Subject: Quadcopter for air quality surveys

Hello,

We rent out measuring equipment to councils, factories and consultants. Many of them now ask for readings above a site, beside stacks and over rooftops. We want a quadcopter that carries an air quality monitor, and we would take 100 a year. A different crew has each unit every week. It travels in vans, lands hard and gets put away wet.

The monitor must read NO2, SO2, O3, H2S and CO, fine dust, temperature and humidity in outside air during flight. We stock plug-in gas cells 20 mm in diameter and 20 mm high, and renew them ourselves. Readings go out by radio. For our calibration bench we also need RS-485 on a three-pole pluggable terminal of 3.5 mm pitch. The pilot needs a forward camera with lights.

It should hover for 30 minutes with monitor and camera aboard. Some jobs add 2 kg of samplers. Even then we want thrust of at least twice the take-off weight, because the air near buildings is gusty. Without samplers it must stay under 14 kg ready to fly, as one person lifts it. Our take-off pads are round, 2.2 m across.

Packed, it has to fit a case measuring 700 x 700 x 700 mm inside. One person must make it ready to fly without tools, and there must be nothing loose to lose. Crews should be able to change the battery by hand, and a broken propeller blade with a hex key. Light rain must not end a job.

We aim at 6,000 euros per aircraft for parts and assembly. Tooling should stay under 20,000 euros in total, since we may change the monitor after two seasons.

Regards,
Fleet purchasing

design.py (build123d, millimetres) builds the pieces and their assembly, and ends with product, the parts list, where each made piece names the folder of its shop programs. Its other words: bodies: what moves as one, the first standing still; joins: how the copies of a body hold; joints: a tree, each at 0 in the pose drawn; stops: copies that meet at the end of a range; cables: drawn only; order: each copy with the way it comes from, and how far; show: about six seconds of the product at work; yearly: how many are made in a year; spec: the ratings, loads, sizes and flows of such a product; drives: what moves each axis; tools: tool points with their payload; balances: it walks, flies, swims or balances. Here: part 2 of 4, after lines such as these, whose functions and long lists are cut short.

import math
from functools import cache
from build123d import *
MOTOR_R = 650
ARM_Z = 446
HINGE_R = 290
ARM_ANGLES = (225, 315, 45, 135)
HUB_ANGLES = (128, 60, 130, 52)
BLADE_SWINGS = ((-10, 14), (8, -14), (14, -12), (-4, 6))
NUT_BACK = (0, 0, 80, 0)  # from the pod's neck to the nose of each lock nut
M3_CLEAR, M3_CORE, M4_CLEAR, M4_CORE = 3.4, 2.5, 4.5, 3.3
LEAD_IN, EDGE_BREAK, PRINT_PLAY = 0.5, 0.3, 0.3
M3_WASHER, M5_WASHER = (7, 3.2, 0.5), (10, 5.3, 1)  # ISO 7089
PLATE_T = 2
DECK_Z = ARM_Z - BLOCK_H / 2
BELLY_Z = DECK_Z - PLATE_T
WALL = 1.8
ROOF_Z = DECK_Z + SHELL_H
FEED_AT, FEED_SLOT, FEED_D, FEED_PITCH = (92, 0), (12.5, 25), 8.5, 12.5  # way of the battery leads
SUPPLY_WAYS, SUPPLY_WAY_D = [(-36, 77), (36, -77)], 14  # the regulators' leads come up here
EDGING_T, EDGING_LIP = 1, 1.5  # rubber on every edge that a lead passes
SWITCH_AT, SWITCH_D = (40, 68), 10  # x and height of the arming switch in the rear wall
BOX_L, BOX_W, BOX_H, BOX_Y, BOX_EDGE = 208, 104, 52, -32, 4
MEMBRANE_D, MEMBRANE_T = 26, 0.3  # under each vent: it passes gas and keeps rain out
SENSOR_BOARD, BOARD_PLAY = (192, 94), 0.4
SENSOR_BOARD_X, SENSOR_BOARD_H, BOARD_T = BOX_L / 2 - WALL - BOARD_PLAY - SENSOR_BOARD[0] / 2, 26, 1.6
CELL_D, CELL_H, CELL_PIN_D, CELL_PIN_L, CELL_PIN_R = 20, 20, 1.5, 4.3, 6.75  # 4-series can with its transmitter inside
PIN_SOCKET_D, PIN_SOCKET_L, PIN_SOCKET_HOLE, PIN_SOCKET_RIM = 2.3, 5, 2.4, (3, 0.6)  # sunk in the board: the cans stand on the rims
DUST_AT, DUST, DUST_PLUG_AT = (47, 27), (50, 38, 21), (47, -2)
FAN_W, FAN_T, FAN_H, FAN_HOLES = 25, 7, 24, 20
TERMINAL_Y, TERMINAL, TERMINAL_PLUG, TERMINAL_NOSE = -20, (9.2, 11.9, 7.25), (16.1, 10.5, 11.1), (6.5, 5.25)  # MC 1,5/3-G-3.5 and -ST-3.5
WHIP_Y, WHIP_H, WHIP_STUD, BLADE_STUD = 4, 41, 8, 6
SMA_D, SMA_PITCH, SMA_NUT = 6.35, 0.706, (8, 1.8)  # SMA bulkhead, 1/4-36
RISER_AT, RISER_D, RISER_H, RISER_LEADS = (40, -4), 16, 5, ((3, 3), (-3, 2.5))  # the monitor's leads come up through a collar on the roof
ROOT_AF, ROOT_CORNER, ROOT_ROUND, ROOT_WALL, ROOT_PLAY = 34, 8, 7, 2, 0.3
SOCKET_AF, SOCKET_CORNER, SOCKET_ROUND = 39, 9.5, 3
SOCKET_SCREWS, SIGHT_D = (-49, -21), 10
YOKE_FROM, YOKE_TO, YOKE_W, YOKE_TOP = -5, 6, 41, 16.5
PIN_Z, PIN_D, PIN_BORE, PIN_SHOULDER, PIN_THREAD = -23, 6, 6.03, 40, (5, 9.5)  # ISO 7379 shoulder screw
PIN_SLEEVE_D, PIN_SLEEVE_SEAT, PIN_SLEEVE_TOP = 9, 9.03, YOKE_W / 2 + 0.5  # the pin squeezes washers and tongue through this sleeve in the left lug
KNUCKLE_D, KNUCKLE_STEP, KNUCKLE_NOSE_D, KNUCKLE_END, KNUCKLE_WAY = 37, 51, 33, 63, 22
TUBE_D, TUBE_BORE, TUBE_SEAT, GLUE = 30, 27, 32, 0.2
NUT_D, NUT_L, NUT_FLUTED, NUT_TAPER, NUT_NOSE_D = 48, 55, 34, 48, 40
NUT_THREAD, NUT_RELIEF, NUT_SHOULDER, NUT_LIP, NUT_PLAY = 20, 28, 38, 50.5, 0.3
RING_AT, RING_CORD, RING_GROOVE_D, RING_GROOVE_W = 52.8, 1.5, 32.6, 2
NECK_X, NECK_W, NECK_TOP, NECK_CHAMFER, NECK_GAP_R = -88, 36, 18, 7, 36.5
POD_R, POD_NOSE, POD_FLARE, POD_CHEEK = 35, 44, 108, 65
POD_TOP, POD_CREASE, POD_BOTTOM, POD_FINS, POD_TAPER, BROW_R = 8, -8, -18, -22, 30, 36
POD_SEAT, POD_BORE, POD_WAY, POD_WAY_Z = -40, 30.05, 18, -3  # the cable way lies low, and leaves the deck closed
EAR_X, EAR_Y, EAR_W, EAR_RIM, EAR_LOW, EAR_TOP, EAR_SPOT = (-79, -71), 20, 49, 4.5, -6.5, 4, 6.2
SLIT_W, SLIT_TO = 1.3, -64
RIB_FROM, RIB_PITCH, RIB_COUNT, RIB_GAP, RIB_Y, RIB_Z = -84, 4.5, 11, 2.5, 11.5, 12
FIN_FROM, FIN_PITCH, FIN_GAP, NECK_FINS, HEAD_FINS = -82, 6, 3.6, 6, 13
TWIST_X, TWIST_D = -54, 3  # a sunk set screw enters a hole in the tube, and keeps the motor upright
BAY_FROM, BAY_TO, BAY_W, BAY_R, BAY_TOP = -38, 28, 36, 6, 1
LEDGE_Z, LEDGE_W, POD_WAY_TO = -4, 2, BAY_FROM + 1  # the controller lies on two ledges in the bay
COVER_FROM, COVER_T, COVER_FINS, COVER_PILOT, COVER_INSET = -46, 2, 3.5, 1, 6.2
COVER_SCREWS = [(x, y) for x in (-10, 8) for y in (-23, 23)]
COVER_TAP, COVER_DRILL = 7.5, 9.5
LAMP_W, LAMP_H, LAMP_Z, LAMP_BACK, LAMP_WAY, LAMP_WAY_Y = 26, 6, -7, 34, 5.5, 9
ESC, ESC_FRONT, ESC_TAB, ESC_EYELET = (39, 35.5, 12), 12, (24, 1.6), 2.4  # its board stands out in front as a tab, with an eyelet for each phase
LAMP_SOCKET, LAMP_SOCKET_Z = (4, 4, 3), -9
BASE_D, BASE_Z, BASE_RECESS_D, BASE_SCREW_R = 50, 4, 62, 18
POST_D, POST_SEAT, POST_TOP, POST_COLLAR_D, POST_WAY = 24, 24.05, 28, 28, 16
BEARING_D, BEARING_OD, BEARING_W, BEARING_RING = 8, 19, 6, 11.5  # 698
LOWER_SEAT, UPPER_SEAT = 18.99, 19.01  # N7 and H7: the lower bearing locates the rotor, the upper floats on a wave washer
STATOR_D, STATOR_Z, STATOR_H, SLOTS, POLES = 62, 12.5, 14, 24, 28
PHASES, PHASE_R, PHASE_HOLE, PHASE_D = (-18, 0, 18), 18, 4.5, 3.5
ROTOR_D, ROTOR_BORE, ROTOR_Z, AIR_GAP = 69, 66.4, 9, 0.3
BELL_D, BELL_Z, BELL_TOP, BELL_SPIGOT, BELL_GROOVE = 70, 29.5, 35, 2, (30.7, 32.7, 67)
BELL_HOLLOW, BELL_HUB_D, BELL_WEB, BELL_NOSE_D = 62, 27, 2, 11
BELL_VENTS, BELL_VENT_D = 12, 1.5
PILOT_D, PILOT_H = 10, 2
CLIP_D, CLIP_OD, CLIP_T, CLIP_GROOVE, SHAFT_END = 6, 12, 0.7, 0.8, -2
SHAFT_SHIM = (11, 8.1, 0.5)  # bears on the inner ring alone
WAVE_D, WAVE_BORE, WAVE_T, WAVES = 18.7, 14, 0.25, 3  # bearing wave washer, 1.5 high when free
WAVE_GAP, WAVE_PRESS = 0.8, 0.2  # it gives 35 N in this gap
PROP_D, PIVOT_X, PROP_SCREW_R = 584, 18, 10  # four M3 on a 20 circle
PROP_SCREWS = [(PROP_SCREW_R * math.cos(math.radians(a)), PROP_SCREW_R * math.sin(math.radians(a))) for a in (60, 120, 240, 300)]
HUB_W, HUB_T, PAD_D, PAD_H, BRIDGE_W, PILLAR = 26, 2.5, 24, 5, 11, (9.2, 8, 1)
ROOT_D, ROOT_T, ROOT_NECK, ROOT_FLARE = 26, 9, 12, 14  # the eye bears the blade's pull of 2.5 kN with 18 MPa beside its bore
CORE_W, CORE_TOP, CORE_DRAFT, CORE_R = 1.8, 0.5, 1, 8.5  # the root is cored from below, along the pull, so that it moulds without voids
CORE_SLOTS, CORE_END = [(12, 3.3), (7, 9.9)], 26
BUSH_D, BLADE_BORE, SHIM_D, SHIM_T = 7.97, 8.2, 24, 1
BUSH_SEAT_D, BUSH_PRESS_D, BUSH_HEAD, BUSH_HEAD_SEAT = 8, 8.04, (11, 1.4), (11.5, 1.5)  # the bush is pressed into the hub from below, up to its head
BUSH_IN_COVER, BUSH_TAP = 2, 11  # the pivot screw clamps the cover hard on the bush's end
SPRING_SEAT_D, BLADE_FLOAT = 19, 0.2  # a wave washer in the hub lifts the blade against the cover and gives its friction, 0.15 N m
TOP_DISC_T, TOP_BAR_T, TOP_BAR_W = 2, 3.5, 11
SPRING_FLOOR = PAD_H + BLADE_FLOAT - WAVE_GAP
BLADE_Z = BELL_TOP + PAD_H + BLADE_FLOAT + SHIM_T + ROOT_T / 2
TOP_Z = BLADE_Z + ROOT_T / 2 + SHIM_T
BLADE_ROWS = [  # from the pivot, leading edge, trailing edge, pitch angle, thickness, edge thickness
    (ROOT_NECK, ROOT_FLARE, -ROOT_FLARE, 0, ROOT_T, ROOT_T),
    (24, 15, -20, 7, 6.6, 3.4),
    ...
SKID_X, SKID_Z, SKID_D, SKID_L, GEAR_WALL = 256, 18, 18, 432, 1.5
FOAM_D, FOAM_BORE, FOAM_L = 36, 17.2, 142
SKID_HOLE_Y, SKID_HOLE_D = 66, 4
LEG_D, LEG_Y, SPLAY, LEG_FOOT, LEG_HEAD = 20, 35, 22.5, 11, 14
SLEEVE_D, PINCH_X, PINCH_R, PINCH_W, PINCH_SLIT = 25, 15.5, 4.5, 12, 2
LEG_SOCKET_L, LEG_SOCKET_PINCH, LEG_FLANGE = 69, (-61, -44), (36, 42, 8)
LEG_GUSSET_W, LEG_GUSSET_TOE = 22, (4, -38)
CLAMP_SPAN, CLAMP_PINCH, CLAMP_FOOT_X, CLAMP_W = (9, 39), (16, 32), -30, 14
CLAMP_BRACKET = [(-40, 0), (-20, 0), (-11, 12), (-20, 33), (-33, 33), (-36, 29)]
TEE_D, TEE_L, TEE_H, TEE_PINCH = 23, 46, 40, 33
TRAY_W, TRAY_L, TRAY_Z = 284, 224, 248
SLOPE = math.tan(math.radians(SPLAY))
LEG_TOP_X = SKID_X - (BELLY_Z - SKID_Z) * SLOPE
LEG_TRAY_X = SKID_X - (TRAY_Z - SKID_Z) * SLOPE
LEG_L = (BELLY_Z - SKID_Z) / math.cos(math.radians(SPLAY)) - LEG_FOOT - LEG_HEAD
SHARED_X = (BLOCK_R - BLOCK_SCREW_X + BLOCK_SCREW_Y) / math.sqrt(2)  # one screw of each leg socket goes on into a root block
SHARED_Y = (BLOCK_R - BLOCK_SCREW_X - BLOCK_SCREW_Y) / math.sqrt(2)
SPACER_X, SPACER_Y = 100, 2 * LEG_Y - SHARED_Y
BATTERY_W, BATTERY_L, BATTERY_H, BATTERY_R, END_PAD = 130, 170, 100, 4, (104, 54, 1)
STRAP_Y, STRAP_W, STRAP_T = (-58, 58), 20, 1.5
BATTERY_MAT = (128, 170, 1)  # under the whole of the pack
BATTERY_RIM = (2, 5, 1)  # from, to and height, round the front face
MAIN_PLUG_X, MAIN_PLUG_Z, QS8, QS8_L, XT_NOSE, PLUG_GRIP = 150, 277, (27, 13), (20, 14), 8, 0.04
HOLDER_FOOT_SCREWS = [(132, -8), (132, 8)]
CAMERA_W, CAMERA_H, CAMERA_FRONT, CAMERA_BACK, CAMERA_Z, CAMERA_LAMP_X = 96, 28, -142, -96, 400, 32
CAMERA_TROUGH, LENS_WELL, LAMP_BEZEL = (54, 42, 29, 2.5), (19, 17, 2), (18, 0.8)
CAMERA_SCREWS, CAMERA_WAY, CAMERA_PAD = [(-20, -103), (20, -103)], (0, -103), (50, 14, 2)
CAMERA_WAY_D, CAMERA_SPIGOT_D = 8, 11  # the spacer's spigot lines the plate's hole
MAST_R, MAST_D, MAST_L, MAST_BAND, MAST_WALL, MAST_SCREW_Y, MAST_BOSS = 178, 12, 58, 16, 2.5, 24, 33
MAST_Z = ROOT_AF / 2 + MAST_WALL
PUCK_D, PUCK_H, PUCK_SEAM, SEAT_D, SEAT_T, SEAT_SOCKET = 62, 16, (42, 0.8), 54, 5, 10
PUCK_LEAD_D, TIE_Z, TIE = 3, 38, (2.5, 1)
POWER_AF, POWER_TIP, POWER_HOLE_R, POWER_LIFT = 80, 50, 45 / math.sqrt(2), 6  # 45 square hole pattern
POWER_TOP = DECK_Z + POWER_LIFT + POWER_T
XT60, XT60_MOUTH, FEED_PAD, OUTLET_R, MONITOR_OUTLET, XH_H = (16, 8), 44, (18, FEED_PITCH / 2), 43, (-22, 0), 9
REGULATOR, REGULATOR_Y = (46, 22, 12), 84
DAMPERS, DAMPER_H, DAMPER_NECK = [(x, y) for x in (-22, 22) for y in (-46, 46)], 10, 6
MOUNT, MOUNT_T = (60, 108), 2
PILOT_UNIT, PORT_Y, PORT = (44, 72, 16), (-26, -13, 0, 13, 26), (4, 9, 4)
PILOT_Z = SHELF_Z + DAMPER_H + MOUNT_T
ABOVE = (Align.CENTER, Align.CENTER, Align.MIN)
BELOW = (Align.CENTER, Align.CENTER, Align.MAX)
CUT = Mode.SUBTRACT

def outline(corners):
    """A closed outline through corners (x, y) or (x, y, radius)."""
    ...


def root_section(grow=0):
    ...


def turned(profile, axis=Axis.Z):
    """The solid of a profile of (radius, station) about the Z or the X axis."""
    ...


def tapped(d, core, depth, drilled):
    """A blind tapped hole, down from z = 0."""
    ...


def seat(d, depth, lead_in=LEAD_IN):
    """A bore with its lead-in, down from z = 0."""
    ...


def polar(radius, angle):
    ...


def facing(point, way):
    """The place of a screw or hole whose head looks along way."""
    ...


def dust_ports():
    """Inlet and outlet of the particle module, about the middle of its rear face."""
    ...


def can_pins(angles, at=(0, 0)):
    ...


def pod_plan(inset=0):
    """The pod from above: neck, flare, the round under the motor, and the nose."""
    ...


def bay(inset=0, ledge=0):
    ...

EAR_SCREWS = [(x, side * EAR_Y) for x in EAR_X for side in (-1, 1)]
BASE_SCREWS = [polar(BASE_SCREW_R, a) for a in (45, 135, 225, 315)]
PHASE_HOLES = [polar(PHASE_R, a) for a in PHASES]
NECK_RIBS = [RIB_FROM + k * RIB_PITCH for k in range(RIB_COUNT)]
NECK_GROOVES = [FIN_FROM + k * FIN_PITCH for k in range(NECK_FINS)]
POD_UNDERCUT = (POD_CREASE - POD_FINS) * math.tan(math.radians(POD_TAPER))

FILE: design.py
def make_pod_housing():
    with BuildPart() as pod:
        extrude(Plane.XY.offset(POD_CREASE) * pod_plan(), POD_TOP - POD_CREASE)
        loft([Plane.XY.offset(POD_FINS) * pod_plan(POD_UNDERCUT), Plane.XY.offset(POD_CREASE) * pod_plan()], ruled=True)
        brow = Plane.XZ * outline([(BROW_R, POD_TOP), (BROW_R + 12, POD_TOP - 12), (BROW_R + 12, POD_TOP)])
        revolve(Rot(0, 0, -90) * brow, Axis.Z, 180, mode=CUT)

        half, shoulder = NECK_W / 2, NECK_TOP - NECK_CHAMFER
        neck = outline([(-half, POD_TOP), (half, POD_TOP), (half, shoulder), (half - NECK_CHAMFER, NECK_TOP), (NECK_CHAMFER - half, NECK_TOP), (-half, shoulder)])
        extrude(Plane.YZ.offset(NECK_X) * neck, -NECK_X)
        with Locations((0, 0, POD_TOP)):
            Cylinder(NECK_GAP_R, NECK_TOP, align=ABOVE, mode=CUT)
        with BuildSketch(Plane.XY.offset(RIB_Z)):
            with Locations(*[(x, side * (RIB_Y + 6)) for x in NECK_RIBS for side in (-1, 1)]):
                SlotOverall(12, RIB_GAP, rotation=90)
        extrude(amount=NECK_TOP, mode=CUT)

        back, front = EAR_X[0] - EAR_RIM, EAR_X[1] + EAR_RIM
        ear = [(front + 4, half, 0), (front, half, 3.5), (front, EAR_W / 2, 3), (back, EAR_W / 2, 3), (back, half, 3.5), (back - 4, half, 0)]
        extrude(Plane.XY.offset(EAR_LOW) * outline(ear + [(x, -y, r) for x, y, r in reversed(ear)]), EAR_TOP - EAR_LOW)
        with Locations(*[(x, y, EAR_TOP) for x, y in EAR_SCREWS]):
            Cylinder(EAR_SPOT / 2, NECK_TOP, align=ABOVE, mode=CUT)
            Cylinder(M3_CLEAR / 2, EAR_TOP, align=BELOW, mode=CUT)
            Cylinder(1.5, EAR_TOP - EAR_LOW + 2, align=BELOW, mode=CUT)
        with Locations((SLIT_TO, 0, 0)):
            Box(SLIT_TO - NECK_X, EAR_W, SLIT_W, align=(Align.MAX, Align.CENTER, Align.CENTER), mode=CUT)

        with Locations((COVER_FROM, 0, POD_BOTTOM)):
            Box(100, 80, 10, align=(Align.MIN, Align.CENTER, Align.MAX), mode=CUT)
        with Locations(*[(x, 0, POD_BOTTOM) for x in NECK_GROOVES]):
            Box(FIN_GAP, NECK_W, 10, align=BELOW, mode=CUT)
        extrude(Plane.XY.offset(POD_BOTTOM) * bay(), LEDGE_Z - POD_BOTTOM, mode=CUT)
        extrude(Plane.XY.offset(LEDGE_Z) * bay(ledge=LEDGE_W), BAY_TOP - LEDGE_Z, mode=CUT)
        with Locations(*[facing((x, y, POD_BOTTOM), (0, 0, -1)) for x, y in COVER_SCREWS]):
            add(tapped(3, M3_CORE, COVER_TAP, COVER_DRILL), mode=CUT)

        with Locations(facing((NECK_X, 0, 0), (-1, 0, 0))):
            add(seat(POD_BORE, POD_SEAT - NECK_X), mode=CUT)
        with Locations(facing((NECK_X, 0, POD_WAY_Z), (-1, 0, 0))):
            Cylinder(POD_WAY / 2, POD_WAY_TO - NECK_X, align=BELOW, mode=CUT)
        with Locations((TWIST_X, 0, NECK_TOP)):
            add(seat(TWIST_D, NECK_TOP), mode=CUT)

        with Locations((0, 0, BASE_Z)):
            Cylinder(BASE_RECESS_D / 2, POD_TOP, align=ABOVE, mode=CUT)
            add(seat(POST_SEAT, BASE_Z), mode=CUT)
            with Locations(*BASE_SCREWS):
                Cylinder(M3_CLEAR / 2, BASE_Z, align=BELOW, mode=CUT)
            with Locations(*PHASE_HOLES):
                Cylinder(PHASE_HOLE / 2, BASE_Z, align=BELOW, mode=CUT)
        with BuildSketch(Plane.YZ.offset(LAMP_BACK)):
            with Locations((0, LAMP_Z)):
                SlotOverall(LAMP_W, LAMP_H)
        extrude(amount=POD_NOSE, mode=CUT)
        with Locations(facing((LAMP_BACK, LAMP_WAY_Y, LAMP_Z), (1, 0, 0))):
            Cylinder(LAMP_WAY / 2, LAMP_BACK - BAY_TO + 1, align=BELOW, mode=CUT)
    return pod.part


COVER_GROOVES = [COVER_FROM + FIN_PITCH * (k + 1) for k in range(HEAD_FINS)]


def make_controller_cover():
    with BuildPart() as cover:
        extrude(pod_plan(COVER_INSET), -COVER_T - COVER_FINS)
        split(bisect_by=Plane.YZ.offset(COVER_FROM + 0.3))
        extrude(bay(0.1), COVER_PILOT)
        with Locations(*[(x, 0, -COVER_T) for x in COVER_GROOVES]):
            Box(FIN_GAP, 80, COVER_FINS, align=BELOW, mode=CUT)
        with Locations(*[(x, y, -COVER_T) for x, y in COVER_SCREWS]):
            Cylinder(EAR_SPOT / 2, COVER_FINS, align=BELOW, mode=CUT)
            Cylinder(M3_CLEAR / 2, COVER_T, align=ABOVE, mode=CUT)
    return cover.part


# ================================================================ motor
BASE_OUTSIDE = [(POST_D / 2 - LEAD_IN, BAY_TOP), (POST_D / 2, BAY_TOP + LEAD_IN), (POST_D / 2, BASE_Z), (BASE_D / 2, BASE_Z), (BASE_D / 2, POD_TOP), (POST_COLLAR_D / 2, POD_TOP),
                (POST_COLLAR_D / 2, STATOR_Z), (POST_D / 2, STATOR_Z), (POST_D / 2, POST_TOP - LEAD_IN), (POST_D / 2 - LEAD_IN, POST_TOP)]
WAVE_Z = POST_TOP - BEARING_W - WAVE_GAP
BASE_INSIDE = [(UPPER_SEAT / 2 + EDGE_BREAK, POST_TOP), (UPPER_SEAT / 2, POST_TOP - EDGE_BREAK), (UPPER_SEAT / 2, WAVE_Z), (POST_WAY / 2, WAVE_Z),
               (POST_WAY / 2, BAY_TOP + BEARING_W), (LOWER_SEAT / 2, BAY_TOP + BEARING_W), (LOWER_SEAT / 2, BAY_TOP + EDGE_BREAK), (LOWER_SEAT / 2 + EDGE_BREAK, BAY_TOP)]


def make_motor_base():
    with BuildPart() as base:
        add(turned(BASE_OUTSIDE + BASE_INSIDE))
        with Locations(*[(x, y, BASE_Z) for x, y in BASE_SCREWS]):
            Cylinder(1.5, POD_TOP - BASE_Z, align=ABOVE, mode=CUT)
        with Locations(*[(x, y, BASE_Z) for x, y in PHASE_HOLES]):
            Cylinder(PHASE_HOLE / 2, POD_TOP - BASE_Z, align=ABOVE, mode=CUT)
    return base.part


SPIGOT_R, SPIGOT_Z = (ROTOR_BORE - 0.05) / 2, BELL_Z - BELL_SPIGOT
BELL_RIM = [(SPIGOT_R - 0.3, SPIGOT_Z), (SPIGOT_R, SPIGOT_Z + 0.3), (SPIGOT_R, BELL_Z), (BELL_D / 2, BELL_Z), (BELL_D / 2, BELL_GROOVE[0]), (BELL_GROOVE[2] / 2, BELL_GROOVE[0]),
            (BELL_GROOVE[2] / 2, BELL_GROOVE[1]), (BELL_D / 2, BELL_GROOVE[1]), (BELL_D / 2, BELL_TOP - 1), (BELL_D / 2 - 1, BELL_TOP)]
BELL_VENT_Z = (BELL_GROOVE[0] + BELL_GROOVE[1]) / 2


def make_bell():
    under = [(BEARING_D / 2 + 0.3, BELL_TOP), (BEARING_D / 2, BELL_TOP - 0.3), (BEARING_D / 2, POST_TOP), (BELL_NOSE_D / 2, POST_TOP), (BELL_NOSE_D / 2, POST_TOP + 1),
             (BELL_HUB_D / 2, POST_TOP + 1), (BELL_HUB_D / 2, BELL_TOP - BELL_WEB), (BELL_HOLLOW / 2, BELL_TOP - BELL_WEB), (BELL_HOLLOW / 2, SPIGOT_Z)]
    with BuildPart() as bell:
        add(turned(BELL_RIM + under))
        rim = bell.edges().filter_by(GeomType.CIRCLE).group_by(SortBy.RADIUS)[-1]
        chamfer(rim.filter_by_position(Axis.Z, BELL_Z, BELL_GROOVE[1]), EDGE_BREAK)
        with Locations(*[(x, y, BELL_TOP) for x, y in PROP_SCREWS]):
            Cylinder(1.5, BELL_TOP - POST_TOP, align=BELOW, mode=CUT)
        with Locations(*[facing((*polar(BELL_D / 2, a), BELL_VENT_Z), (*polar(1, a), 0)) for a in range(15, 360, 360 // BELL_VENTS)]):
            Cylinder(BELL_VENT_D / 2, 5, align=BELOW, mode=CUT)
    return bell.part


CLIP_Z, SHAFT_STEP = BAY_TOP - SHAFT_SHIM[2] - CLIP_T, POST_TOP - BEARING_W
SHAFT_PRESS, SHAFT_SEAT, SHAFT_SLIDE = BEARING_D + 0.02, BEARING_D + 0.005, BEARING_D - 0.01  # in the bell; k5 in the upper bearing; g6 in the lower


def make_motor_shaft():  # hardened; a roll of 200 degrees a second at full speed bends it with 175 MPa
    r, top = SHAFT_SLIDE / 2, BELL_TOP + PILOT_H
    return turned([(0, SHAFT_END), (r - 0.4, SHAFT_END), (r, SHAFT_END + 0.4), (r, CLIP_Z), (CLIP_D / 2, CLIP_Z), (CLIP_D / 2, CLIP_Z + CLIP_GROOVE), (r, CLIP_Z + CLIP_GROOVE),
                   (r, SHAFT_STEP - 0.5), (SHAFT_SEAT / 2, SHAFT_STEP), (SHAFT_SEAT / 2, POST_TOP), (SHAFT_PRESS / 2, POST_TOP + 0.5),
                   (SHAFT_PRESS / 2, BELL_TOP), (PILOT_D / 2 - 0.02, BELL_TOP), (PILOT_D / 2 - 0.02, top - LEAD_IN), (PILOT_D / 2 - LEAD_IN, top), (0, top)])


def make_stator():
    with BuildPart() as stator:
        with BuildSketch(Plane.XY.offset(STATOR_Z)):
            Circle(STATOR_D / 2)
            Circle(STATOR_D / 2 - 1.5, mode=CUT)
            with PolarLocations(STATOR_D / 2, SLOTS, 180 / SLOTS):
                Rectangle(5, 2, mode=CUT)
            Circle(17)
            Circle(POST_D / 2 + 0.02, mode=CUT)
        extrude(amount=STATOR_H)
        coil = outline([(16.5, -1.8), (STATOR_D / 2 - 1.3, -3), (STATOR_D / 2 - 1.3, 3), (16.5, 1.8)])
        extrude([Rot(0, 0, 360 * k / SLOTS) * Pos(0, 0, STATOR_Z - 2) * coil for k in range(SLOTS)], STATOR_H + 4)
    return stator.part


def make_magnet_ring():
    with BuildPart() as ring:
        with BuildSketch(Plane.XY.offset(ROTOR_Z)):
            Circle(ROTOR_D / 2)
            Circle(ROTOR_BORE / 2, mode=CUT)
        extrude(amount=BELL_Z - ROTOR_Z)
        with Locations((0, 0, STATOR_Z)):
            with PolarLocations(STATOR_D / 2 + AIR_GAP, POLES):
                Box(2.2, 5.5, STATOR_H, align=(Align.MIN, Align.CENTER, Align.MIN))
    return ring.part


ESC_X = ESC_FRONT - ESC[0] / 2


def make_speed_controller():
    with BuildPart() as unit:
        with BuildSketch(Plane.XY.offset(LEDGE_Z)):
            with Locations((ESC_X, 0)):
                RectangleRounded(ESC[0], ESC[1], 3)
        extrude(amount=-ESC[2])
        chamfer(unit.faces().sort_by(Axis.Z)[-1].edges(), LEAD_IN)
        with Locations((ESC_X, 0, LEDGE_Z)):  # the tab ends at the bay's front wall, which brings its eyelets under the leads
            Box(BAY_TO - 0.2 - ESC_X, *ESC_TAB, align=(Align.MIN, Align.CENTER, Align.MAX))
        with Locations(*[(x, y, LEDGE_Z) for x, y in PHASE_HOLES]):
            add(seat(ESC_EYELET, ESC_TAB[1], EDGE_BREAK), mode=CUT)
        with Locations((ESC_FRONT, LAMP_WAY_Y, LAMP_SOCKET_Z)):
            Box(*LAMP_SOCKET, align=(Align.MAX, Align.CENTER, Align.CENTER), mode=CUT)
    return unit.part


def sheet_of(size):
    with BuildPart() as pad:
        Box(*size, align=ABOVE)
    return pad.part


def make_pod_lamp():
    with BuildPart() as lamp:
        with BuildSketch(Plane.YZ):
            SlotOverall(LAMP_W - 0.2, LAMP_H - 0.2)
        extrude(amount=POD_NOSE - LAMP_BACK)
        fillet(lamp.faces().sort_by(Axis.X)[-1].edges(), 2)
    return lamp.part


# ================================================================ propeller
PIVOTS = [(PIVOT_X, 0), (-PIVOT_X, 0)]
PILLAR_TOP = TOP_Z - BELL_TOP


def make_propeller_hub():
    with BuildPart() as hub:
        with BuildSketch():
            SlotCenterToCenter(2 * PIVOT_X, PAD_D)
            RectangleRounded(22, HUB_W, 5)
        extrude(amount=HUB_T)
        with Locations(*PIVOTS):
            Cylinder(PAD_D / 2, PAD_H, align=ABOVE)
        Box(2 * PIVOT_X, BRIDGE_W, PAD_H, align=ABOVE)
        with BuildSketch():  # the pillar ends the blades' swing
            RectangleRounded(*PILLAR)
        extrude(amount=PILLAR_TOP)
        with Locations(*PIVOTS):
            Cylinder(BUSH_SEAT_D / 2, PAD_H, align=ABOVE, mode=CUT)
            Cylinder(BUSH_HEAD_SEAT[0] / 2, BUSH_HEAD_SEAT[1], align=ABOVE, mode=CUT)
        with Locations(*[(x, y, SPRING_FLOOR) for x, y in PIVOTS]):
            Cylinder(SPRING_SEAT_D / 2, WAVE_GAP, align=ABOVE, mode=CUT)
        with Locations(*PROP_SCREWS):
            Cylinder(M3_CLEAR / 2, HUB_T, align=ABOVE, mode=CUT)
        with Locations(facing((0, 0, 0), (0, 0, -1))):
            add(seat(PILOT_D, PILOT_H + 0.2), mode=CUT)
    return hub.part


def make_propeller_cover():
    with BuildPart() as cover:
        with Locations(*PIVOTS):
            Cylinder(PAD_D / 2, TOP_DISC_T, align=ABOVE)
        with BuildSketch():
            SlotCenterToCenter(2 * PIVOT_X, TOP_BAR_W)
        extrude(amount=TOP_BAR_T)
        with Locations(*PIVOTS):
            Cylinder(M4_CLEAR / 2, TOP_BAR_T, align=ABOVE, mode=CUT)
            Cylinder(BUSH_SEAT_D / 2, BUSH_IN_COVER, align=ABOVE, mode=CUT)
    return cover.part


BUSH_L, BUSH_STEP = PILLAR_TOP + BUSH_IN_COVER - BUSH_HEAD_SEAT[1], SPRING_FLOOR - BUSH_HEAD_SEAT[1]
BUSH_OUTSIDE = [(BUSH_D / 2 - EDGE_BREAK, BUSH_L), (BUSH_D / 2, BUSH_L - EDGE_BREAK), (BUSH_D / 2, BUSH_STEP + LEAD_IN), (BUSH_PRESS_D / 2, BUSH_STEP), (BUSH_PRESS_D / 2, 0),
                (BUSH_HEAD[0] / 2, 0), (BUSH_HEAD[0] / 2, -BUSH_HEAD[1])]


def make_pivot_bush():
    with BuildPart() as bush:
        add(turned([(0, BUSH_L), *BUSH_OUTSIDE, (0, -BUSH_HEAD[1])]))
        with Locations((0, 0, BUSH_L)):
            add(tapped(4, M4_CORE, BUSH_TAP, BUSH_L + BUSH_HEAD[1]), mode=CUT)
    return bush.part


def make_blade_washer():
    with BuildPart() as washer:
        with BuildSketch():
            Circle(SHIM_D / 2)
            Circle(BLADE_BORE / 2, mode=CUT)
        extrude(amount=SHIM_T)
    return washer.part


def blade_section(x, lead, trail, pitch, thick, land):
    """A nearly flat-bottomed aerofoil, thickest at a third of its chord; the leading edge lies toward +y."""
    slope, hump = math.tan(math.radians(pitch)), thick - land
    shares = [(0, 0), (0.06, 0.48), (0.16, 0.83), (0.33, 1), (0.55, 0.86), (0.78, 0.49), (1, 0)]
    chord = [(lead + s * (trail - lead), h) for s, h in shares]
    upper = [(x, y, y * slope + land / 2 + 0.85 * hump * h) for y, h in chord]
    lower = [(x, y, y * slope - land / 2 - 0.15 * hump * h) for y, h in chord]
    steps = [s for s, _ in shares]
    return Face(Wire([Edge.make_spline(upper, parameters=steps), Edge.make_line(upper[-1], lower[-1]),
                      Edge.make_spline(lower[::-1], parameters=[1 - s for s in steps[::-1]]), Edge.make_line(lower[0], upper[0])]))


def root_cores():
    """A groove round the bore and four slots in the neck."""
    half, spread = CORE_W / 2, ROOT_T * math.tan(math.radians(CORE_DRAFT))
    with BuildPart() as cores:
        with BuildSketch(Plane.XY.offset(CORE_TOP)):
            for start, y in CORE_SLOTS:
                with Locations(((start + CORE_END) / 2, y), ((start + CORE_END) / 2, -y)):
                    SlotOverall(CORE_END - start, CORE_W)
        extrude(amount=-ROOT_T, taper=-CORE_DRAFT)
        add(turned([(CORE_R - half, CORE_TOP), (CORE_R + half, CORE_TOP), (CORE_R + half + spread, CORE_TOP - ROOT_T), (CORE_R - half - spread, CORE_TOP - ROOT_T)]))
    return cores.part


@cache
def make_blade_ccw():  # gated behind the eye, so that the melt knits on the side of the bore that the pull leaves slack
    with BuildPart() as blade:
        loft([blade_section(*row) for row in BLADE_ROWS])
        with BuildSketch():
            Circle(ROOT_D / 2)
            Polygon((0, -ROOT_D / 2), (ROOT_NECK, -ROOT_FLARE), (ROOT_NECK, ROOT_FLARE), (0, ROOT_D / 2), align=None)
            split(bisect_by=Plane.YZ.offset(ROOT_NECK), keep=Keep.BOTTOM)
        extrude(amount=ROOT_T / 2, both=True)
        Cylinder(BLADE_BORE / 2, ROOT_T, mode=CUT)
        add(root_cores(), mode=CUT)
    return blade.part


def make_blade_cw():
    with BuildPart() as blade:
        add(mirror(make_blade_ccw(), Plane.XZ, mode=Mode.PRIVATE))
    return blade.part


# ================================================================ landing gear
LEANING = Rot(0, -SPLAY, 0)


def pinch_sleeve(low, high, stations):
    """A sleeve about Z with a screw lug at each station, toward +x."""
    with BuildPart() as sleeve:
        with Locations((0, 0, low)):
            Cylinder(SLEEVE_D / 2, high - low, align=ABOVE)
        with BuildSketch(Plane.XZ):
            with Locations(*[(PINCH_X - 3, s) for s in stations]):
                SlotCenterToCenter(6, 2 * PINCH_R)
        extrude(amount=PINCH_W / 2, both=True)
    return sleeve.part


def pinch_cuts(low, high, slit_to, stations):
    """Bore, slit and screw holes of that sleeve; the tube comes in from below."""
    with BuildPart() as cuts:
        with Locations(facing((0, 0, low), (0, 0, -1))):
            add(seat(LEG_D + PRINT_PLAY, high - low))
            Cylinder(LEG_D / 2 + LEAD_IN, 20, align=ABOVE)
        with Locations((0, 0, low)):
            Box(25, PINCH_SLIT, slit_to - low, align=(Align.MIN, Align.CENTER, Align.MIN))
        with Locations(*[(PINCH_X, 0, s) for s in stations]):
            Cylinder(M3_CLEAR / 2, PINCH_W, rotation=(90, 0, 0))
    return cuts.part


def make_leg_socket():
    with BuildPart() as socket:
        add(LEANING * pinch_sleeve(-LEG_SOCKET_L, 10, LEG_SOCKET_PINCH))
        split(bisect_by=Plane.XY, keep=Keep.BOTTOM)
        with BuildSketch():
            RectangleRounded(LEG_FLANGE[0], LEG_FLANGE[1], 4)
        extrude(amount=-LEG_FLANGE[2])
        under, toe = -LEG_FLANGE[2], LEG_GUSSET_TOE[1]
        extrude(Plane.XZ * outline([(-LEG_FLANGE[0] / 2, under), LEG_GUSSET_TOE, (-toe * SLOPE, toe), (-under * SLOPE, under)]), LEG_GUSSET_W / 2, both=True)
        add(LEANING * pinch_cuts(-LEG_SOCKET_L, -LEG_HEAD, -28, LEG_SOCKET_PINCH), mode=CUT)
        with Locations(*[(x - LEG_TOP_X, y - LEG_Y) for x in (SHARED_X, SPACER_X) for y in (SHARED_Y, SPACER_Y)]):
            Cylinder(M3_CLEAR / 2, LEG_FLANGE[2], align=BELOW, mode=CUT)
    return socket.part


def make_tray_clamp():
    with BuildPart() as clamp:
        add(LEANING * pinch_sleeve(*CLAMP_SPAN, CLAMP_PINCH))
        extrude(Plane.XZ * outline(CLAMP_BRACKET), CLAMP_W / 2, both=True)
        add(LEANING * pinch_cuts(CLAMP_SPAN[0], CLAMP_SPAN[1] + 10, CLAMP_SPAN[1], CLAMP_PINCH), mode=CUT)
        with Locations((CLAMP_FOOT_X, 0, 0)):
            Cylinder(2.5, 10, align=ABOVE, mode=CUT)
    return clamp.part


def make_skid_tee():
    with BuildPart() as tee:
        Cylinder(TEE_D / 2, TEE_L, rotation=(90, 0, 0))
        Cylinder(SLEEVE_D / 2, TEE_H, align=ABOVE)
        reach = PINCH_X + PINCH_R
        web = [(-reach, 0), (reach, 0), (reach, 12), (14, 22), (reach, TEE_PINCH - 5, 2), (reach, TEE_H, 3), (-reach, TEE_H, 3), (-reach, TEE_PINCH - 5, 2), (-14, 22), (-reach, 12)]
        extrude(Plane.YZ * outline(web), PINCH_W / 2, both=True)
        with Locations(facing((0, TEE_L / 2, 0), (0, 1, 0)), facing((0, -TEE_L / 2, 0), (0, -1, 0))):
            add(seat(SKID_D + PRINT_PLAY, TEE_L / 2), mode=CUT)
        with Locations((0, 0, TEE_H)):
            add(seat(LEG_D + PRINT_PLAY, TEE_H - LEG_FOOT), mode=CUT)
        Box(PINCH_SLIT, TEE_L, TEE_H, align=ABOVE, mode=CUT)
        with Locations((0, PINCH_X, TEE_PINCH), (0, -PINCH_X, TEE_PINCH)):
            Cylinder(M3_CLEAR / 2, PINCH_W, rotation=(0, 90, 0), mode=CUT)
    return tee.part


def length_of_tube(d, bore, length):
    with BuildPart() as tube:
        with BuildSketch():
            Circle(d / 2)
            Circle(bore / 2, mode=CUT)
        extrude(amount=length)
    return tube.part


def make_leg():
    return length_of_tube(LEG_D, LEG_D - 2 * GEAR_WALL, LEG_L)


SKID_HOLES = [SKID_L / 2 - SKID_HOLE_Y, SKID_L / 2 + SKID_HOLE_Y]


def make_skid():
    with BuildPart() as skid:
        add(length_of_tube(SKID_D, SKID_D - 2 * GEAR_WALL, SKID_L))
        with Locations(*[facing((0, 0, z), (1, 0, 0)) for z in SKID_HOLES]):
            Cylinder(SKID_HOLE_D / 2, SKID_D, align=ABOVE, mode=CUT)
    return skid.part


def make_foam_sleeve():
    return length_of_tube(FOAM_D, FOAM_BORE, FOAM_L)


def make_skid_plug():
    r = SKID_D / 2 - GEAR_WALL + 0.2
    return turned([(0, -12), (r - 1, -12), (r, -11), (r, 0), (10, 0), (10, 8, 6), (0, 8)])


# ================================================================ battery
def make_battery():
    with BuildPart() as battery:
        with BuildSketch(Plane.XZ):
            with Locations((0, BATTERY_H / 2)):
                RectangleRounded(BATTERY_W, BATTERY_H, BATTERY_R)
        extrude(amount=BATTERY_L / 2, both=True)
        fillet(battery.edges().filter_by(Plane.XZ), 2)
        with BuildSketch(Plane.XZ.offset(BATTERY_L / 2)):
            with Locations((0, BATTERY_H / 2)):
                for inset, mode in zip(BATTERY_RIM, (Mode.ADD, CUT)):
                    RectangleRounded(BATTERY_W - 2 * inset, BATTERY_H - 2 * inset, 2.5, mode=mode)
        extrude(amount=BATTERY_RIM[2])
        extrude(Pos(0, -BATTERY_L / 2, BATTERY_H / 2) * (Plane.XZ * end_pad_outline()), END_PAD[2], both=True, mode=CUT)
    return battery.part


def end_pad_outline():
    x, y = END_PAD[0] / 2, END_PAD[1] / 2
    return outline([(x, 6 - y, 9), (x, y - 6, 9), (0, y + 1, 260), (-x, y - 6, 9), (-x, 6 - y, 9), (0, -y - 1, 260)])


def make_battery_end_pad():
    with BuildPart() as pad:
        extrude(Plane.XZ * end_pad_outline(), END_PAD[2])
    return pad.part


def make_battery_strap():
    with BuildPart() as strap:
        for grow, mode in ((STRAP_T, Mode.ADD), (0, CUT)):
            x, low, high = BATTERY_W / 2 + grow, -BATTERY_MAT[2] - PLATE_T - grow, BATTERY_H + grow
            band = outline([(-x, low, 0.5 + grow), (x, low, 0.5 + grow), (x, high, BATTERY_R + grow), (-x, high, BATTERY_R + grow)])
            extrude(Plane.XZ * band, STRAP_W / 2, both=True, mode=mode)
    return strap.part


def make_plug_holder():
    low = MAIN_PLUG_Z - QS8[1] / 2 - TRAY_Z
    with BuildPart() as holder:
        extrude(Plane.XZ * outline([(-23, 0), (-8, 0), (14, low - 3), (14, low), (0, low), (-12, 9), (-23, 9)]), QS8[0] / 2 + 2, both=True)
        with Locations((7, QS8[0] / 2 + 1.1, low), (7, -QS8[0] / 2 - 1.1, low)):
            Box(14, 1.8, 3, align=ABOVE)
        with Locations(*[(x - MAIN_PLUG_X, y) for x, y in HOLDER_FOOT_SCREWS]):
            Cylinder(1.15, 9, align=ABOVE, mode=CUT)
    return holder.part


def keyed(width, height):
    """The outline of a power plug: one end is bevelled, so that it goes in one way only."""
    x, y = width / 2, height / 2
    return outline([(-x, -y), (x - y * 0.6, -y), (x, -y * 0.4), (x, y * 0.4), (x - y * 0.6, y), (-x, y)])


def xt_male(size, length):
    """The shroud round the pins; its mouth lies at x = 0 and looks toward +x."""
    with BuildPart() as male:
        extrude(Plane.YZ * keyed(*size), -length)
        extrude(Plane.YZ * keyed(size[0] - 2, size[1] - 2), -XT_NOSE, mode=CUT)
    return male.part


def xt_female(size, length):
    """The live half, whose nose enters the shroud."""
    with BuildPart() as female:
        extrude(Plane.YZ * keyed(*size), length)
        extrude(Plane.YZ * keyed(size[0] - 2 + PLUG_GRIP, size[1] - 2 + PLUG_GRIP), -XT_NOSE)
    return female.part


# ================================================================ camera and mast
CAMERA_TOP = CAMERA_Z + CAMERA_H / 2 + CAMERA_PAD[2]


def make_camera():
    top, (wide, narrow, long, deep) = CAMERA_H / 2, CAMERA_TROUGH
    with BuildPart() as camera:
        with BuildSketch(Plane.XZ.offset(-CAMERA_BACK)):
            SlotOverall(CAMERA_W, CAMERA_H)
        extrude(amount=CAMERA_BACK - CAMERA_FRONT)
        chamfer(camera.faces().sort_by(Axis.Y)[0].edges(), 1.5)
        extrude(Plane.XZ.offset(-CAMERA_FRONT) * outline([(-wide / 2, top), (-narrow / 2, top - deep), (narrow / 2, top - deep), (wide / 2, top)]), long, dir=(0, 1, 0), mode=CUT)
        with BuildSketch(Plane.XY.offset(top)):
            with Locations(CAMERA_WAY):
                RectangleRounded(*CAMERA_PAD[:2], 3)
        extrude(amount=CAMERA_PAD[2])
        with BuildSketch(Plane.XZ.offset(-CAMERA_FRONT)):
            RectangleRounded(*LENS_WELL[:2], 3)
        extrude(amount=-LENS_WELL[2], mode=CUT)
        with Locations(facing((0, CAMERA_FRONT, 0), (0, -1, 0))):
            add(turned([(0, -LENS_WELL[2]), (6.5, -LENS_WELL[2]), (6.5, 8, 0.8), (4.5, 8), (4, 7), (0, 7.5)]))
        with Locations(*[facing((x, CAMERA_FRONT, 0), (0, -1, 0)) for x in (-CAMERA_LAMP_X, CAMERA_LAMP_X)]):
            Cylinder(LAMP_BEZEL[0] / 2, LAMP_BEZEL[1], align=ABOVE)
            Cylinder(7.5, 6, mode=CUT)
        with Locations(*[(x, y, top + CAMERA_PAD[2]) for x, y in CAMERA_SCREWS]):
            Cylinder(1.5, 8, align=BELOW, mode=CUT)
    return camera.part


def make_camera_lamp():
    return turned([(0, -3), (7.5, -3), (7.5, 0), (5, 1.5, 6), (0, 1.5)])

def make_camera_spacer():
    with BuildPart() as spacer:
        with BuildSketch():
            RectangleRounded(*CAMERA_PAD[:2], 3)
            with Locations(*[(x, 0) for x, _ in CAMERA_SCREWS]):
                Circle(M3_CLEAR / 2, mode=CUT)
        extrude(amount=BELLY_Z - CAMERA_TOP)
        Cylinder(CAMERA_SPIGOT_D / 2, DECK_Z + 1 - CAMERA_TOP, align=ABOVE)
        Cylinder(CAMERA_WAY_D / 2, DECK_Z + 1 - CAMERA_TOP, align=ABOVE, mode=CUT)
    return spacer.part


MAST_GAP, MAST_EAR, MAST_BORE, MAST_SPIGOT = 1, 5, MAST_D - 2, 22
MAST_SPIGOT_R = (MAST_BORE - PRINT_PLAY) / 2


def mast_band():
    """The upper half of a band round the root tube."""
    with BuildPart() as band:
        extrude(Plane.YZ * root_section(MAST_WALL), MAST_BAND / 2, both=True)
        with BuildSketch():
            SlotCenterToCenter(2 * MAST_SCREW_Y, 11, rotation=90)
        extrude(amount=MAST_GAP + MAST_EAR)
        split(bisect_by=Plane.XY.offset(MAST_GAP))
        extrude(Plane.YZ * root_section(), MAST_BAND, both=True, mode=CUT)
        with Locations((0, MAST_SCREW_Y), (0, -MAST_SCREW_Y)):
            Cylinder(M3_CLEAR / 2, 10, align=ABOVE, mode=CUT)
    return band.part


def make_mast_strap():
    return mast_band()


def make_mast_foot():
    with BuildPart() as foot:
        add(mast_band())
        with Locations((0, 0, MAST_Z - 1)):
            Cylinder(MAST_D / 2 + 1.7, MAST_BOSS - MAST_Z + 1, align=ABOVE)
        gusset = [(MAST_D / 2, MAST_BOSS - 4), (ROOT_AF / 2, MAST_Z - 6), (MAST_D / 2, MAST_Z - 1)]
        extrude(Plane.YZ * outline(gusset + [(-y, z) for y, z in reversed(gusset)]), 1.5, both=True)
        extrude(Plane.YZ * root_section(), MAST_BAND, both=True, mode=CUT)
        with Locations((0, 0, MAST_BOSS)):
            add(seat(MAST_D + PRINT_PLAY, MAST_BOSS - MAST_Z), mode=CUT)
        with Locations((0, 0, MAST_Z)):  # a spigot in the mast shares a knock with the boss
            add(turned([(0, 0), (MAST_SPIGOT_R, 0), (MAST_SPIGOT_R, MAST_SPIGOT - 1), (MAST_SPIGOT_R - 1, MAST_SPIGOT), (0, MAST_SPIGOT)]))
    return foot.part


def make_mast():
    return length_of_tube(MAST_D, MAST_BORE, MAST_L)


def make_puck_seat():
    bore, r = (MAST_D + PRINT_PLAY) / 2, MAST_D / 2 + 1.7
    return turned([(0, 0), (bore, 0), (bore, LEAD_IN - SEAT_SOCKET), (bore + LEAD_IN, -SEAT_SOCKET), (r, -SEAT_SOCKET), (r, 0), (SEAT_D / 2, SEAT_T - 2), (SEAT_D / 2, SEAT_T), (0, SEAT_T)])


def make_gnss_puck():
    r, seam, gap = PUCK_D / 2, PUCK_SEAM[0] / 2, PUCK_SEAM[1]
    top = [(seam, PUCK_H), (seam, PUCK_H - gap), (seam - gap, PUCK_H - gap), (seam - gap, PUCK_H), (0, PUCK_H)]
    return turned([(0, 0), (r - 4, 0, 2), (r + 0.6, 8, 4), (r - 7, PUCK_H, 6), *top])


def make_mast_tie():
    """A cable tie round the mast and the puck's lead, which lies toward -y."""
    with BuildPart() as tie:
        for grow, mode in ((TIE[1], Mode.ADD), (0, CUT)):
            r, lead_r = MAST_D / 2 + grow, PUCK_LEAD_D / 2 + grow
            slant = math.asin((r - lead_r) / ((MAST_D + PUCK_LEAD_D) / 2))
            with BuildSketch():
                Circle(r)
                add(outline([(0, 0), (-r * math.cos(slant), -r * math.sin(slant)), (0, -r / math.sin(slant), lead_r), (r * math.cos(slant), -r * math.sin(slant))]))
            extrude(amount=TIE[0], mode=mode)
        with Locations((MAST_D / 2 + TIE[1] / 2, 0, TIE[0] / 2)):
            Box(4, 4, 4.5, align=(Align.MIN, Align.CENTER, Align.CENTER))
    return tie.part


# ================================================================ avionics and sensors
def case(size, radius=2):
    with BuildPart() as unit:
        with BuildSketch():
            RectangleRounded(size[0], size[1], radius)
        extrude(amount=size[2])
        chamfer(unit.faces().sort_by(Axis.Z)[-1].edges(), 0.8)
    return unit.part


def make_flight_controller():
    with BuildPart() as unit:
        add(case(PILOT_UNIT, 4))
        with Locations(*[(side * (PILOT_UNIT[0] - PORT[0]) / 2, y, PILOT_UNIT[2] / 2) for side in (-1, 1) for y in PORT_Y]):
            Box(*PORT, mode=CUT)
    return unit.part


def make_signal_plug():  # JST GH
    with BuildPart() as plug:
        Box(PORT[0], PORT[1] + PLUG_GRIP, PORT[2] + PLUG_GRIP, align=(Align.MAX, Align.CENTER, Align.CENTER))
        Box(3, PORT[1] + 1, PORT[2] + 1, align=(Align.MIN, Align.CENTER, Align.CENTER))
    return plug.part


def make_regulator():
    with BuildPart() as unit:
        add(case(REGULATOR))
        with Locations((0, 0, REGULATOR[2])):
            with GridLocations(4, 1, 9, 1):
                Box(2, REGULATOR[1], 2.5, align=BELOW, mode=CUT)
    return unit.part


def make_damper():
    r, top = DAMPER_NECK / 2, DAMPER_H + MOUNT_T
    return turned([(1.5, -PLATE_T - 1.5), (r + 1, -PLATE_T - 1.5), (r + 1, -PLATE_T), (r, -PLATE_T), (r, 0), (r + 1.5, 0), (r + 4.5, DAMPER_H / 2, 4), (r + 1.5, DAMPER_H), (r, DAMPER_H),
                   (r, top), (r + 1, top), (r + 1, top + 1.5), (1.5, top + 1.5)])


def make_board_pillar():
    with BuildPart() as pillar:
        with BuildSketch():
            RegularPolygon(2.75, 6, major_radius=False)
            Circle(1.6, mode=CUT)
        extrude(amount=POWER_LIFT)
    return pillar.part


def make_feed_grommet():
    with BuildPart() as grommet:
        for z, grow, high in ((-1.2, 1.6, 1.2), (0, 0, PLATE_T), (PLATE_T, 4, 1.5)):
            with BuildSketch(Plane.XY.offset(z)):
                SlotOverall(FEED_SLOT[1] + grow, FEED_SLOT[0] + grow, rotation=90)
                with GridLocations(1, FEED_PITCH, 1, 2):
                    Circle(FEED_D / 2, mode=CUT)
            extrude(amount=high)
    return grommet.part


def edging(length, width, radius):
    with BuildPart() as strip:
        for z, grow, high in ((-EDGING_T, EDGING_LIP, EDGING_T), (0, 0, PLATE_T), (PLATE_T, EDGING_LIP, EDGING_T)):
            with BuildSketch(Plane.XY.offset(z)):
                RectangleRounded(length + 2 * grow, width + 2 * grow, radius + grow)
                RectangleRounded(length - 2 * EDGING_T, width - 2 * EDGING_T, radius - EDGING_T, mode=CUT)
            extrude(amount=high)
    return strip.part


def make_plate_grommet():
    r, lip, low, high = SUPPLY_WAY_D / 2, SUPPLY_WAY_D / 2 + EDGING_LIP, -EDGING_T, PLATE_T + EDGING_T
    return turned([(r - EDGING_T, low), (lip, low), (lip, 0), (r, 0), (r, PLATE_T), (lip, PLATE_T), (lip, high), (r - EDGING_T, high)])


def make_riser_grommet():  # split, so that it closes round leads that have their plugs on
    r = RISER_D / 2 + 0.2
    with BuildPart() as grommet:
        add(turned([(0, -RISER_H), (r - 1, -RISER_H), (r, 1 - RISER_H), (r, 0), (r + 2, 0), (r + 2, 1.5), (0, 1.5)]))
        for x, d in RISER_LEADS:
            with Locations((x, 0)):
                Cylinder(d / 2, 4 * RISER_H, mode=CUT)
    return grommet.part


def make_vent_membrane():
    with BuildPart() as membrane:
        Cylinder(MEMBRANE_D / 2, MEMBRANE_T, align=BELOW)
    return membrane.part


def make_cell_socket():
    r, rim, top, bore = PIN_SOCKET_D / 2, PIN_SOCKET_RIM[0] / 2, PIN_SOCKET_RIM[1], (CELL_PIN_D - PLUG_GRIP) / 2
    low = top - PIN_SOCKET_L
    return turned([(0, low), (r, low), (r, 0), (rim, 0), (rim, top), (bore + EDGE_BREAK, top), (bore, top - EDGE_BREAK), (bore, low + EDGE_BREAK), (0, low + EDGE_BREAK)])


def sensor_can(pins):
    r = CELL_D / 2
    with BuildPart() as can:
        add(turned([(0, 0), (r, 0), (r, CELL_H, 0.8), (r - 3, CELL_H), (r - 3, CELL_H - 0.6), (0, CELL_H - 0.6)]))
        with Locations(*can_pins(pins)):
            Cylinder(CELL_PIN_D / 2, CELL_PIN_L, align=BELOW)
    return can.part


def make_particle_module():
    with BuildPart() as unit:
        add(case(DUST))
        extrude(Pos(0, DUST[1] / 2, DUST[2] / 2) * (Plane.XZ * dust_ports()), 4, dir=(0, -1, 0), mode=CUT)
    return unit.part


FAN_SCREWS = [(-FAN_HOLES / 2, -FAN_HOLES / 2), (FAN_HOLES / 2, FAN_HOLES / 2)]


def make_fan():
    with BuildPart() as fan:
        with BuildSketch():
            RectangleRounded(FAN_W, FAN_W, 2)
            Circle(FAN_W / 2 - 1.5, mode=CUT)
            Circle(5)
            with PolarLocations(8, 7):
                Rectangle(8.5, 1.2, rotation=20)
            with Locations(*FAN_SCREWS):
                Circle(1.15, mode=CUT)
        extrude(amount=FAN_T)
    return fan.part


def make_terminal_header():
    with BuildPart() as header:
        Box(*TERMINAL, align=(Align.MAX, Align.CENTER, Align.MIN))
        with Locations((0, 0, TERMINAL[2] / 2)):
            Box(TERMINAL_NOSE[0], TERMINAL_PLUG[1], TERMINAL_NOSE[1], align=(Align.MAX, Align.CENTER, Align.CENTER), mode=CUT)
    return header.part


def make_terminal_plug():
    body = TERMINAL_PLUG[0] - TERMINAL_NOSE[0]
    with BuildPart() as plug:
        Box(body, *TERMINAL_PLUG[1:], align=(Align.MIN, Align.CENTER, Align.MIN))
        with Locations((0, 0, TERMINAL[2] / 2)):
            Box(TERMINAL_NOSE[0], TERMINAL_PLUG[1], TERMINAL_NOSE[1] + PLUG_GRIP, align=(Align.MAX, Align.CENTER, Align.CENTER))
        with Locations((body / 2, 0, TERMINAL_PLUG[2])):
            with GridLocations(1, 3.5, 1, 3):
                Cylinder(1.3, 2, align=BELOW, mode=CUT)
        with Locations((body, 0, TERMINAL[2] / 2)):
            with GridLocations(1, 3.5, 1, 3):
                Box(6, 2.4, 2.8, mode=CUT)
    return plug.part


def make_whip_antenna():
    with BuildPart() as antenna:
        add(turned([(0, -WHIP_STUD), (SMA_D / 2, -WHIP_STUD), (SMA_D / 2, 0), (4.5, 0), (4.5, 3), (2.5, 3), (2.5, 14), (0, 14)], Axis.X))
        with Locations((15, 0, 0)):
            add(turned([(0, -13), (3, -13, 1), (3.8, -2), (3.8, 6), (2.3, 28, 1.8), (0, 28)]))
    return antenna.part


def make_blade_antenna():
    with BuildPart() as antenna:
        add(turned([(0, -BLADE_STUD), (SMA_D / 2, -BLADE_STUD), (SMA_D / 2, 0), (4.5, 0), (4.5, 5), (0, 5)], Axis.X))
        with BuildSketch(Plane.XY.offset(-12)):
            with Locations((7.5, 0)):
                RectangleRounded(7, 12, 2)
        extrude(amount=38)
        fillet(antenna.faces().sort_by(Axis.Z)[-1].edges(), 1)
    return antenna.part


def make_arming_switch():
    r = SWITCH_D / 2
    with BuildPart() as switch:
        add(turned([(0, -14), (r, -14), (r, -5), (r + 0.6, -WALL), (r, -WALL), (r, 0), (6.5, 0), (6.5, 2, 0.8), (3.5, 2), (3.5, 4, 0.8), (0, 4)]))
        with Locations((0, 0, -14)):
            Box(6, 0.6, 5, align=BELOW)
    return switch.part


# ================================================================ standard parts
@cache
def button_screw(d, length):  # ISO 7380
    r, high, key = {3: (2.85, 1.65, 2), 4: (3.8, 2.2, 2.5)}[d]
    with BuildPart() as screw:
        add(turned([(0, -length), (d / 2, -length), (d / 2, 0), (r, 0), (r, 0.15 * high), (0.68 * r, high, 0.6 * r), (0, high)]))
        with BuildSketch(Plane.XY.offset(high)):
            RegularPolygon(key / 2, 6, major_radius=False)
        extrude(amount=-0.65 * high, mode=CUT)
    return screw.part


@cache
def cap_screw(d, length):  # ISO 4762
    r, key = {3: (2.75, 2.5), 4: (3.5, 3)}[d]
    with BuildPart() as screw:
        add(turned([(0, -length), (d / 2, -length), (d / 2, 0), (r, 0), (r, 0.9 * d), (r - 0.1 * d, d), (0, d)]))
        with BuildSketch(Plane.XY.offset(d)):
            RegularPolygon(key / 2, 6, major_radius=False)
        extrude(amount=-0.55 * d, mode=CUT)
    return screw.part


def washer_screw(screw):  # an M3 screw with a captive washer, on whose underside it stands
    with BuildPart() as both:
        add(Pos(0, 0, M3_WASHER[2]) * screw)
        Cylinder(M3_WASHER[0] / 2, M3_WASHER[2], align=ABOVE)
    return both.part


def shoulder_screw():  # ISO 7379
    r, thread, tip = PIN_D / 2 - 0.01, PIN_THREAD[0] / 2, -PIN_SHOULDER - PIN_THREAD[1]
    with BuildPart() as screw:
        add(turned([(0, tip), (thread - LEAD_IN, tip), (thread, tip + LEAD_IN), (thread, -PIN_SHOULDER), (r - EDGE_BREAK, -PIN_SHOULDER), (r, EDGE_BREAK - PIN_SHOULDER),
                    (r, 0), (5, 0), (5, 4), (4.5, 4.5), (0, 4.5)]))
        with BuildSketch(Plane.XY.offset(4.5)):
            RegularPolygon(1.5, 6, major_radius=False)
        extrude(amount=-2.5, mode=CUT)
    return screw.part


def set_screw(d, length):  # ISO 4026
    with BuildPart() as screw:
        add(turned([(0, -length), (d / 2 - LEAD_IN, -length), (d / 2, LEAD_IN - length), (d / 2, 0), (0, 0)]))
        with BuildSketch():
            RegularPolygon(d / 4, 6, major_radius=False)
        extrude(amount=-2, mode=CUT)
    return screw.part


@cache
def tapping_screw(length):  # 2.9 pan head
    with BuildPart() as screw:
        add(turned([(0, -length), (0.3, -length), (1.45, 2.3 - length), (1.45, 0), (2.75, 0), (2.75, 1.4), (1.8, 2.4), (0, 2.4)]))
        with BuildSketch(Plane.XY.offset(2.4)):
            Rectangle(3, 0.7)
            Rectangle(0.7, 3)
        extrude(amount=-1.3, mode=CUT)
    return screw.part


@cache
def lock_nut(d):  # ISO 10511
    flats, hexagon, high = {3: (5.5, 2.4, 4), 5: (8, 4.7, 6.2)}[d]
    with BuildPart() as nut:
        with BuildSketch():
            RegularPolygon(flats / 2, 6, major_radius=False)
        extrude(amount=hexagon)
        with Locations((0, 0, hexagon)):
            Cone(0.47 * flats, 0.4 * flats, high - hexagon, align=ABOVE)
        Cylinder(d / 2, high, align=ABOVE, mode=CUT)
    return nut.part


def flange_nut():  # M3, with a nylon insert
    with BuildPart() as nut:
        add(Pos(0, 0, M3_WASHER[2]) * lock_nut(3))
        add(length_of_tube(M3_WASHER[0] + 1, 3, M3_WASHER[2]))
    return nut.part


def sma_nut():
    with BuildPart() as nut:
        with BuildSketch():
            RegularPolygon(SMA_NUT[0] / 2, 6, major_radius=False)
            Circle(SMA_D / 2, mode=CUT)
        extrude(amount=SMA_NUT[1])
    return nut.part


def make_e_clip():  # DIN 6799
    with BuildPart() as clip:
        with BuildSketch():
            Circle(CLIP_OD / 2)
            Circle(CLIP_D / 2, mode=CUT)
            Polygon((0, 0), (6.5, -5), (6.5, 5), align=None, mode=CUT)
        extrude(amount=CLIP_T)
    return clip.part


@cache
def wave_washer():
    rise = WAVE_GAP + WAVE_PRESS - WAVE_T
    rims = [Edge.make_spline([(*polar(d / 2, a), rise * math.sin(math.radians(WAVES * a / 2)) ** 2) for a in range(0, 360, 10)], periodic=True) for d in (WAVE_BORE, WAVE_D)]
    with BuildPart() as washer:
        add(Solid.extrude(Face.make_surface_from_curves(*rims), (0, 0, WAVE_T)))
    return washer.part


def make_o_ring():
    with BuildPart() as ring:
        Torus((TUBE_D + RING_CORD) / 2, RING_CORD / 2)
    return ring.part


def insert(d, length):
    return turned([(d / 2, 0), (d / 2 + 0.5, 0), (d / 2 + 0.5, -length), (d / 2, -length)])


# ================================================================ places
UP, DOWN = (0, 0, 1), (0, 0, -1)
ALONG_X = Rot(0, 90, 0)
ARMS = [Rot(0, 0, a) * Pos(0, 0, ARM_Z) for a in ARM_ANGLES]
HINGES = [arm * Pos(HINGE_R, 0, 0) for arm in ARMS]
PODS = [arm * Pos(MOTOR_R, 0, 0) for arm in ARMS]
ROTORS = [pod * Rot(0, 0, hub - arm) for pod, hub, arm in zip(PODS, HUB_ANGLES, ARM_ANGLES)]
NUT_STATIONS = [MOTOR_R + NECK_X - NUT_L - back for back in NUT_BACK]
NUT_LOCKED = HINGE_R + KNUCKLE_STEP - NUT_SHOULDER
NUTS = [arm * Pos(r, 0, 0) * ALONG_X for arm, r in zip(ARMS, NUT_STATIONS)]
BLADES = [[rotor * Rot(0, 0, 180 * n) * Pos(PIVOT_X, 0, BLADE_Z) * Rot(0, 0, swing) for n, swing in enumerate(swings)] for rotor, swings in zip(ROTORS, BLADE_SWINGS)]
CORNERS = [(side, y) for side in (-1, 1) for y in (-LEG_Y, LEG_Y)]
LEG_TOPS, LEG_TRAYS, LEG_FEET = ([Pos(side * x, y, z) * Rot(0, 0, 90 - 90 * side) for side, y in CORNERS] for x, z in ((LEG_TOP_X, BELLY_Z), (LEG_TRAY_X, TRAY_Z), (SKID_X, SKID_Z)))
SKID_ENDS = [facing((side * SKID_X, math.copysign(SKID_L / 2, y), SKID_Z), (0, y, 0)) for side, y in CORNERS]
SKIDS = [Plane((side * SKID_X, -SKID_L / 2, SKID_Z), x_dir=UP, z_dir=(0, 1, 0)).location for side in (-1, 1)]
BOX = Pos(0, BOX_Y, ROOF_Z)
BOARD = BOX * Pos(0, 0, SENSOR_BOARD_H)
FAN = BOX * Plane.YZ.offset(WALL - BOX_L / 2).location * Pos(0, FAN_H)
MAST = ARMS[0] * Pos(MAST_R, 0, 0)
MAIN_PLUG = Pos(MAIN_PLUG_X, 0, MAIN_PLUG_Z) * Rot(0, 0, 180)
ARM_PLUGS = [Rot(0, 0, a) * Pos(XT60_MOUTH - XT_NOSE, 0, POWER_TOP + XT60[1] / 2) * Rot(0, 0, 180) for a in ARM_ANGLES]
PORTS = [Pos(side * PILOT_UNIT[0] / 2, y, PILOT_Z + PILOT_UNIT[2] / 2) * Rot(0, 0, 90 - 90 * side) for side in (-1, 1) for y in PORT_Y]
TERMINAL_AT = BOARD * Pos(SENSOR_BOARD_X + SENSOR_BOARD[0] / 2, TERMINAL_Y, BOARD_T)


def on(frames, piece, *places):
    """A copy of the piece at each of the places in each of the frames."""
    return [frame * place * piece for frame in frames for place in places or [Pos()]]


def level(points, z, way=UP):
    return [facing((x, y, z), way) for x, y in points]


def pinches(frames, stations, front):
    """Pinch screws have their heads to the front, and their nuts to the rear."""
    way = -1 if front else 1
    return [facing((frame * LEANING * Pos(PINCH_X, 0, s)).position + Vector(0, way * PINCH_W / 2, 0), (0, way, 0)) for frame in frames for s in stations]


def tee_pinches(way):
    return [foot * LEANING * facing((way * PINCH_W / 2, y, TEE_PINCH), (way, 0, 0)) for foot in LEG_FEET for y in (-PINCH_X, PINCH_X)]


HERE = [Pos()]
SOCKET_SCREW_PLACES = [facing((x, y * SOCKET_AF / 2, z * SOCKET_AF / 2), (0, y, z)) for x in SOCKET_SCREWS for y, z in ((0, 1), (1, 0), (-1, 0))]
PIN_HEADS, PIN_ENDS = (1, -1, -1, 1), {1: facing((0, PIN_SLEEVE_TOP, PIN_Z), (0, 1, 0)), -1: facing((0, -YOKE_W / 2, PIN_Z), (0, -1, 0))}
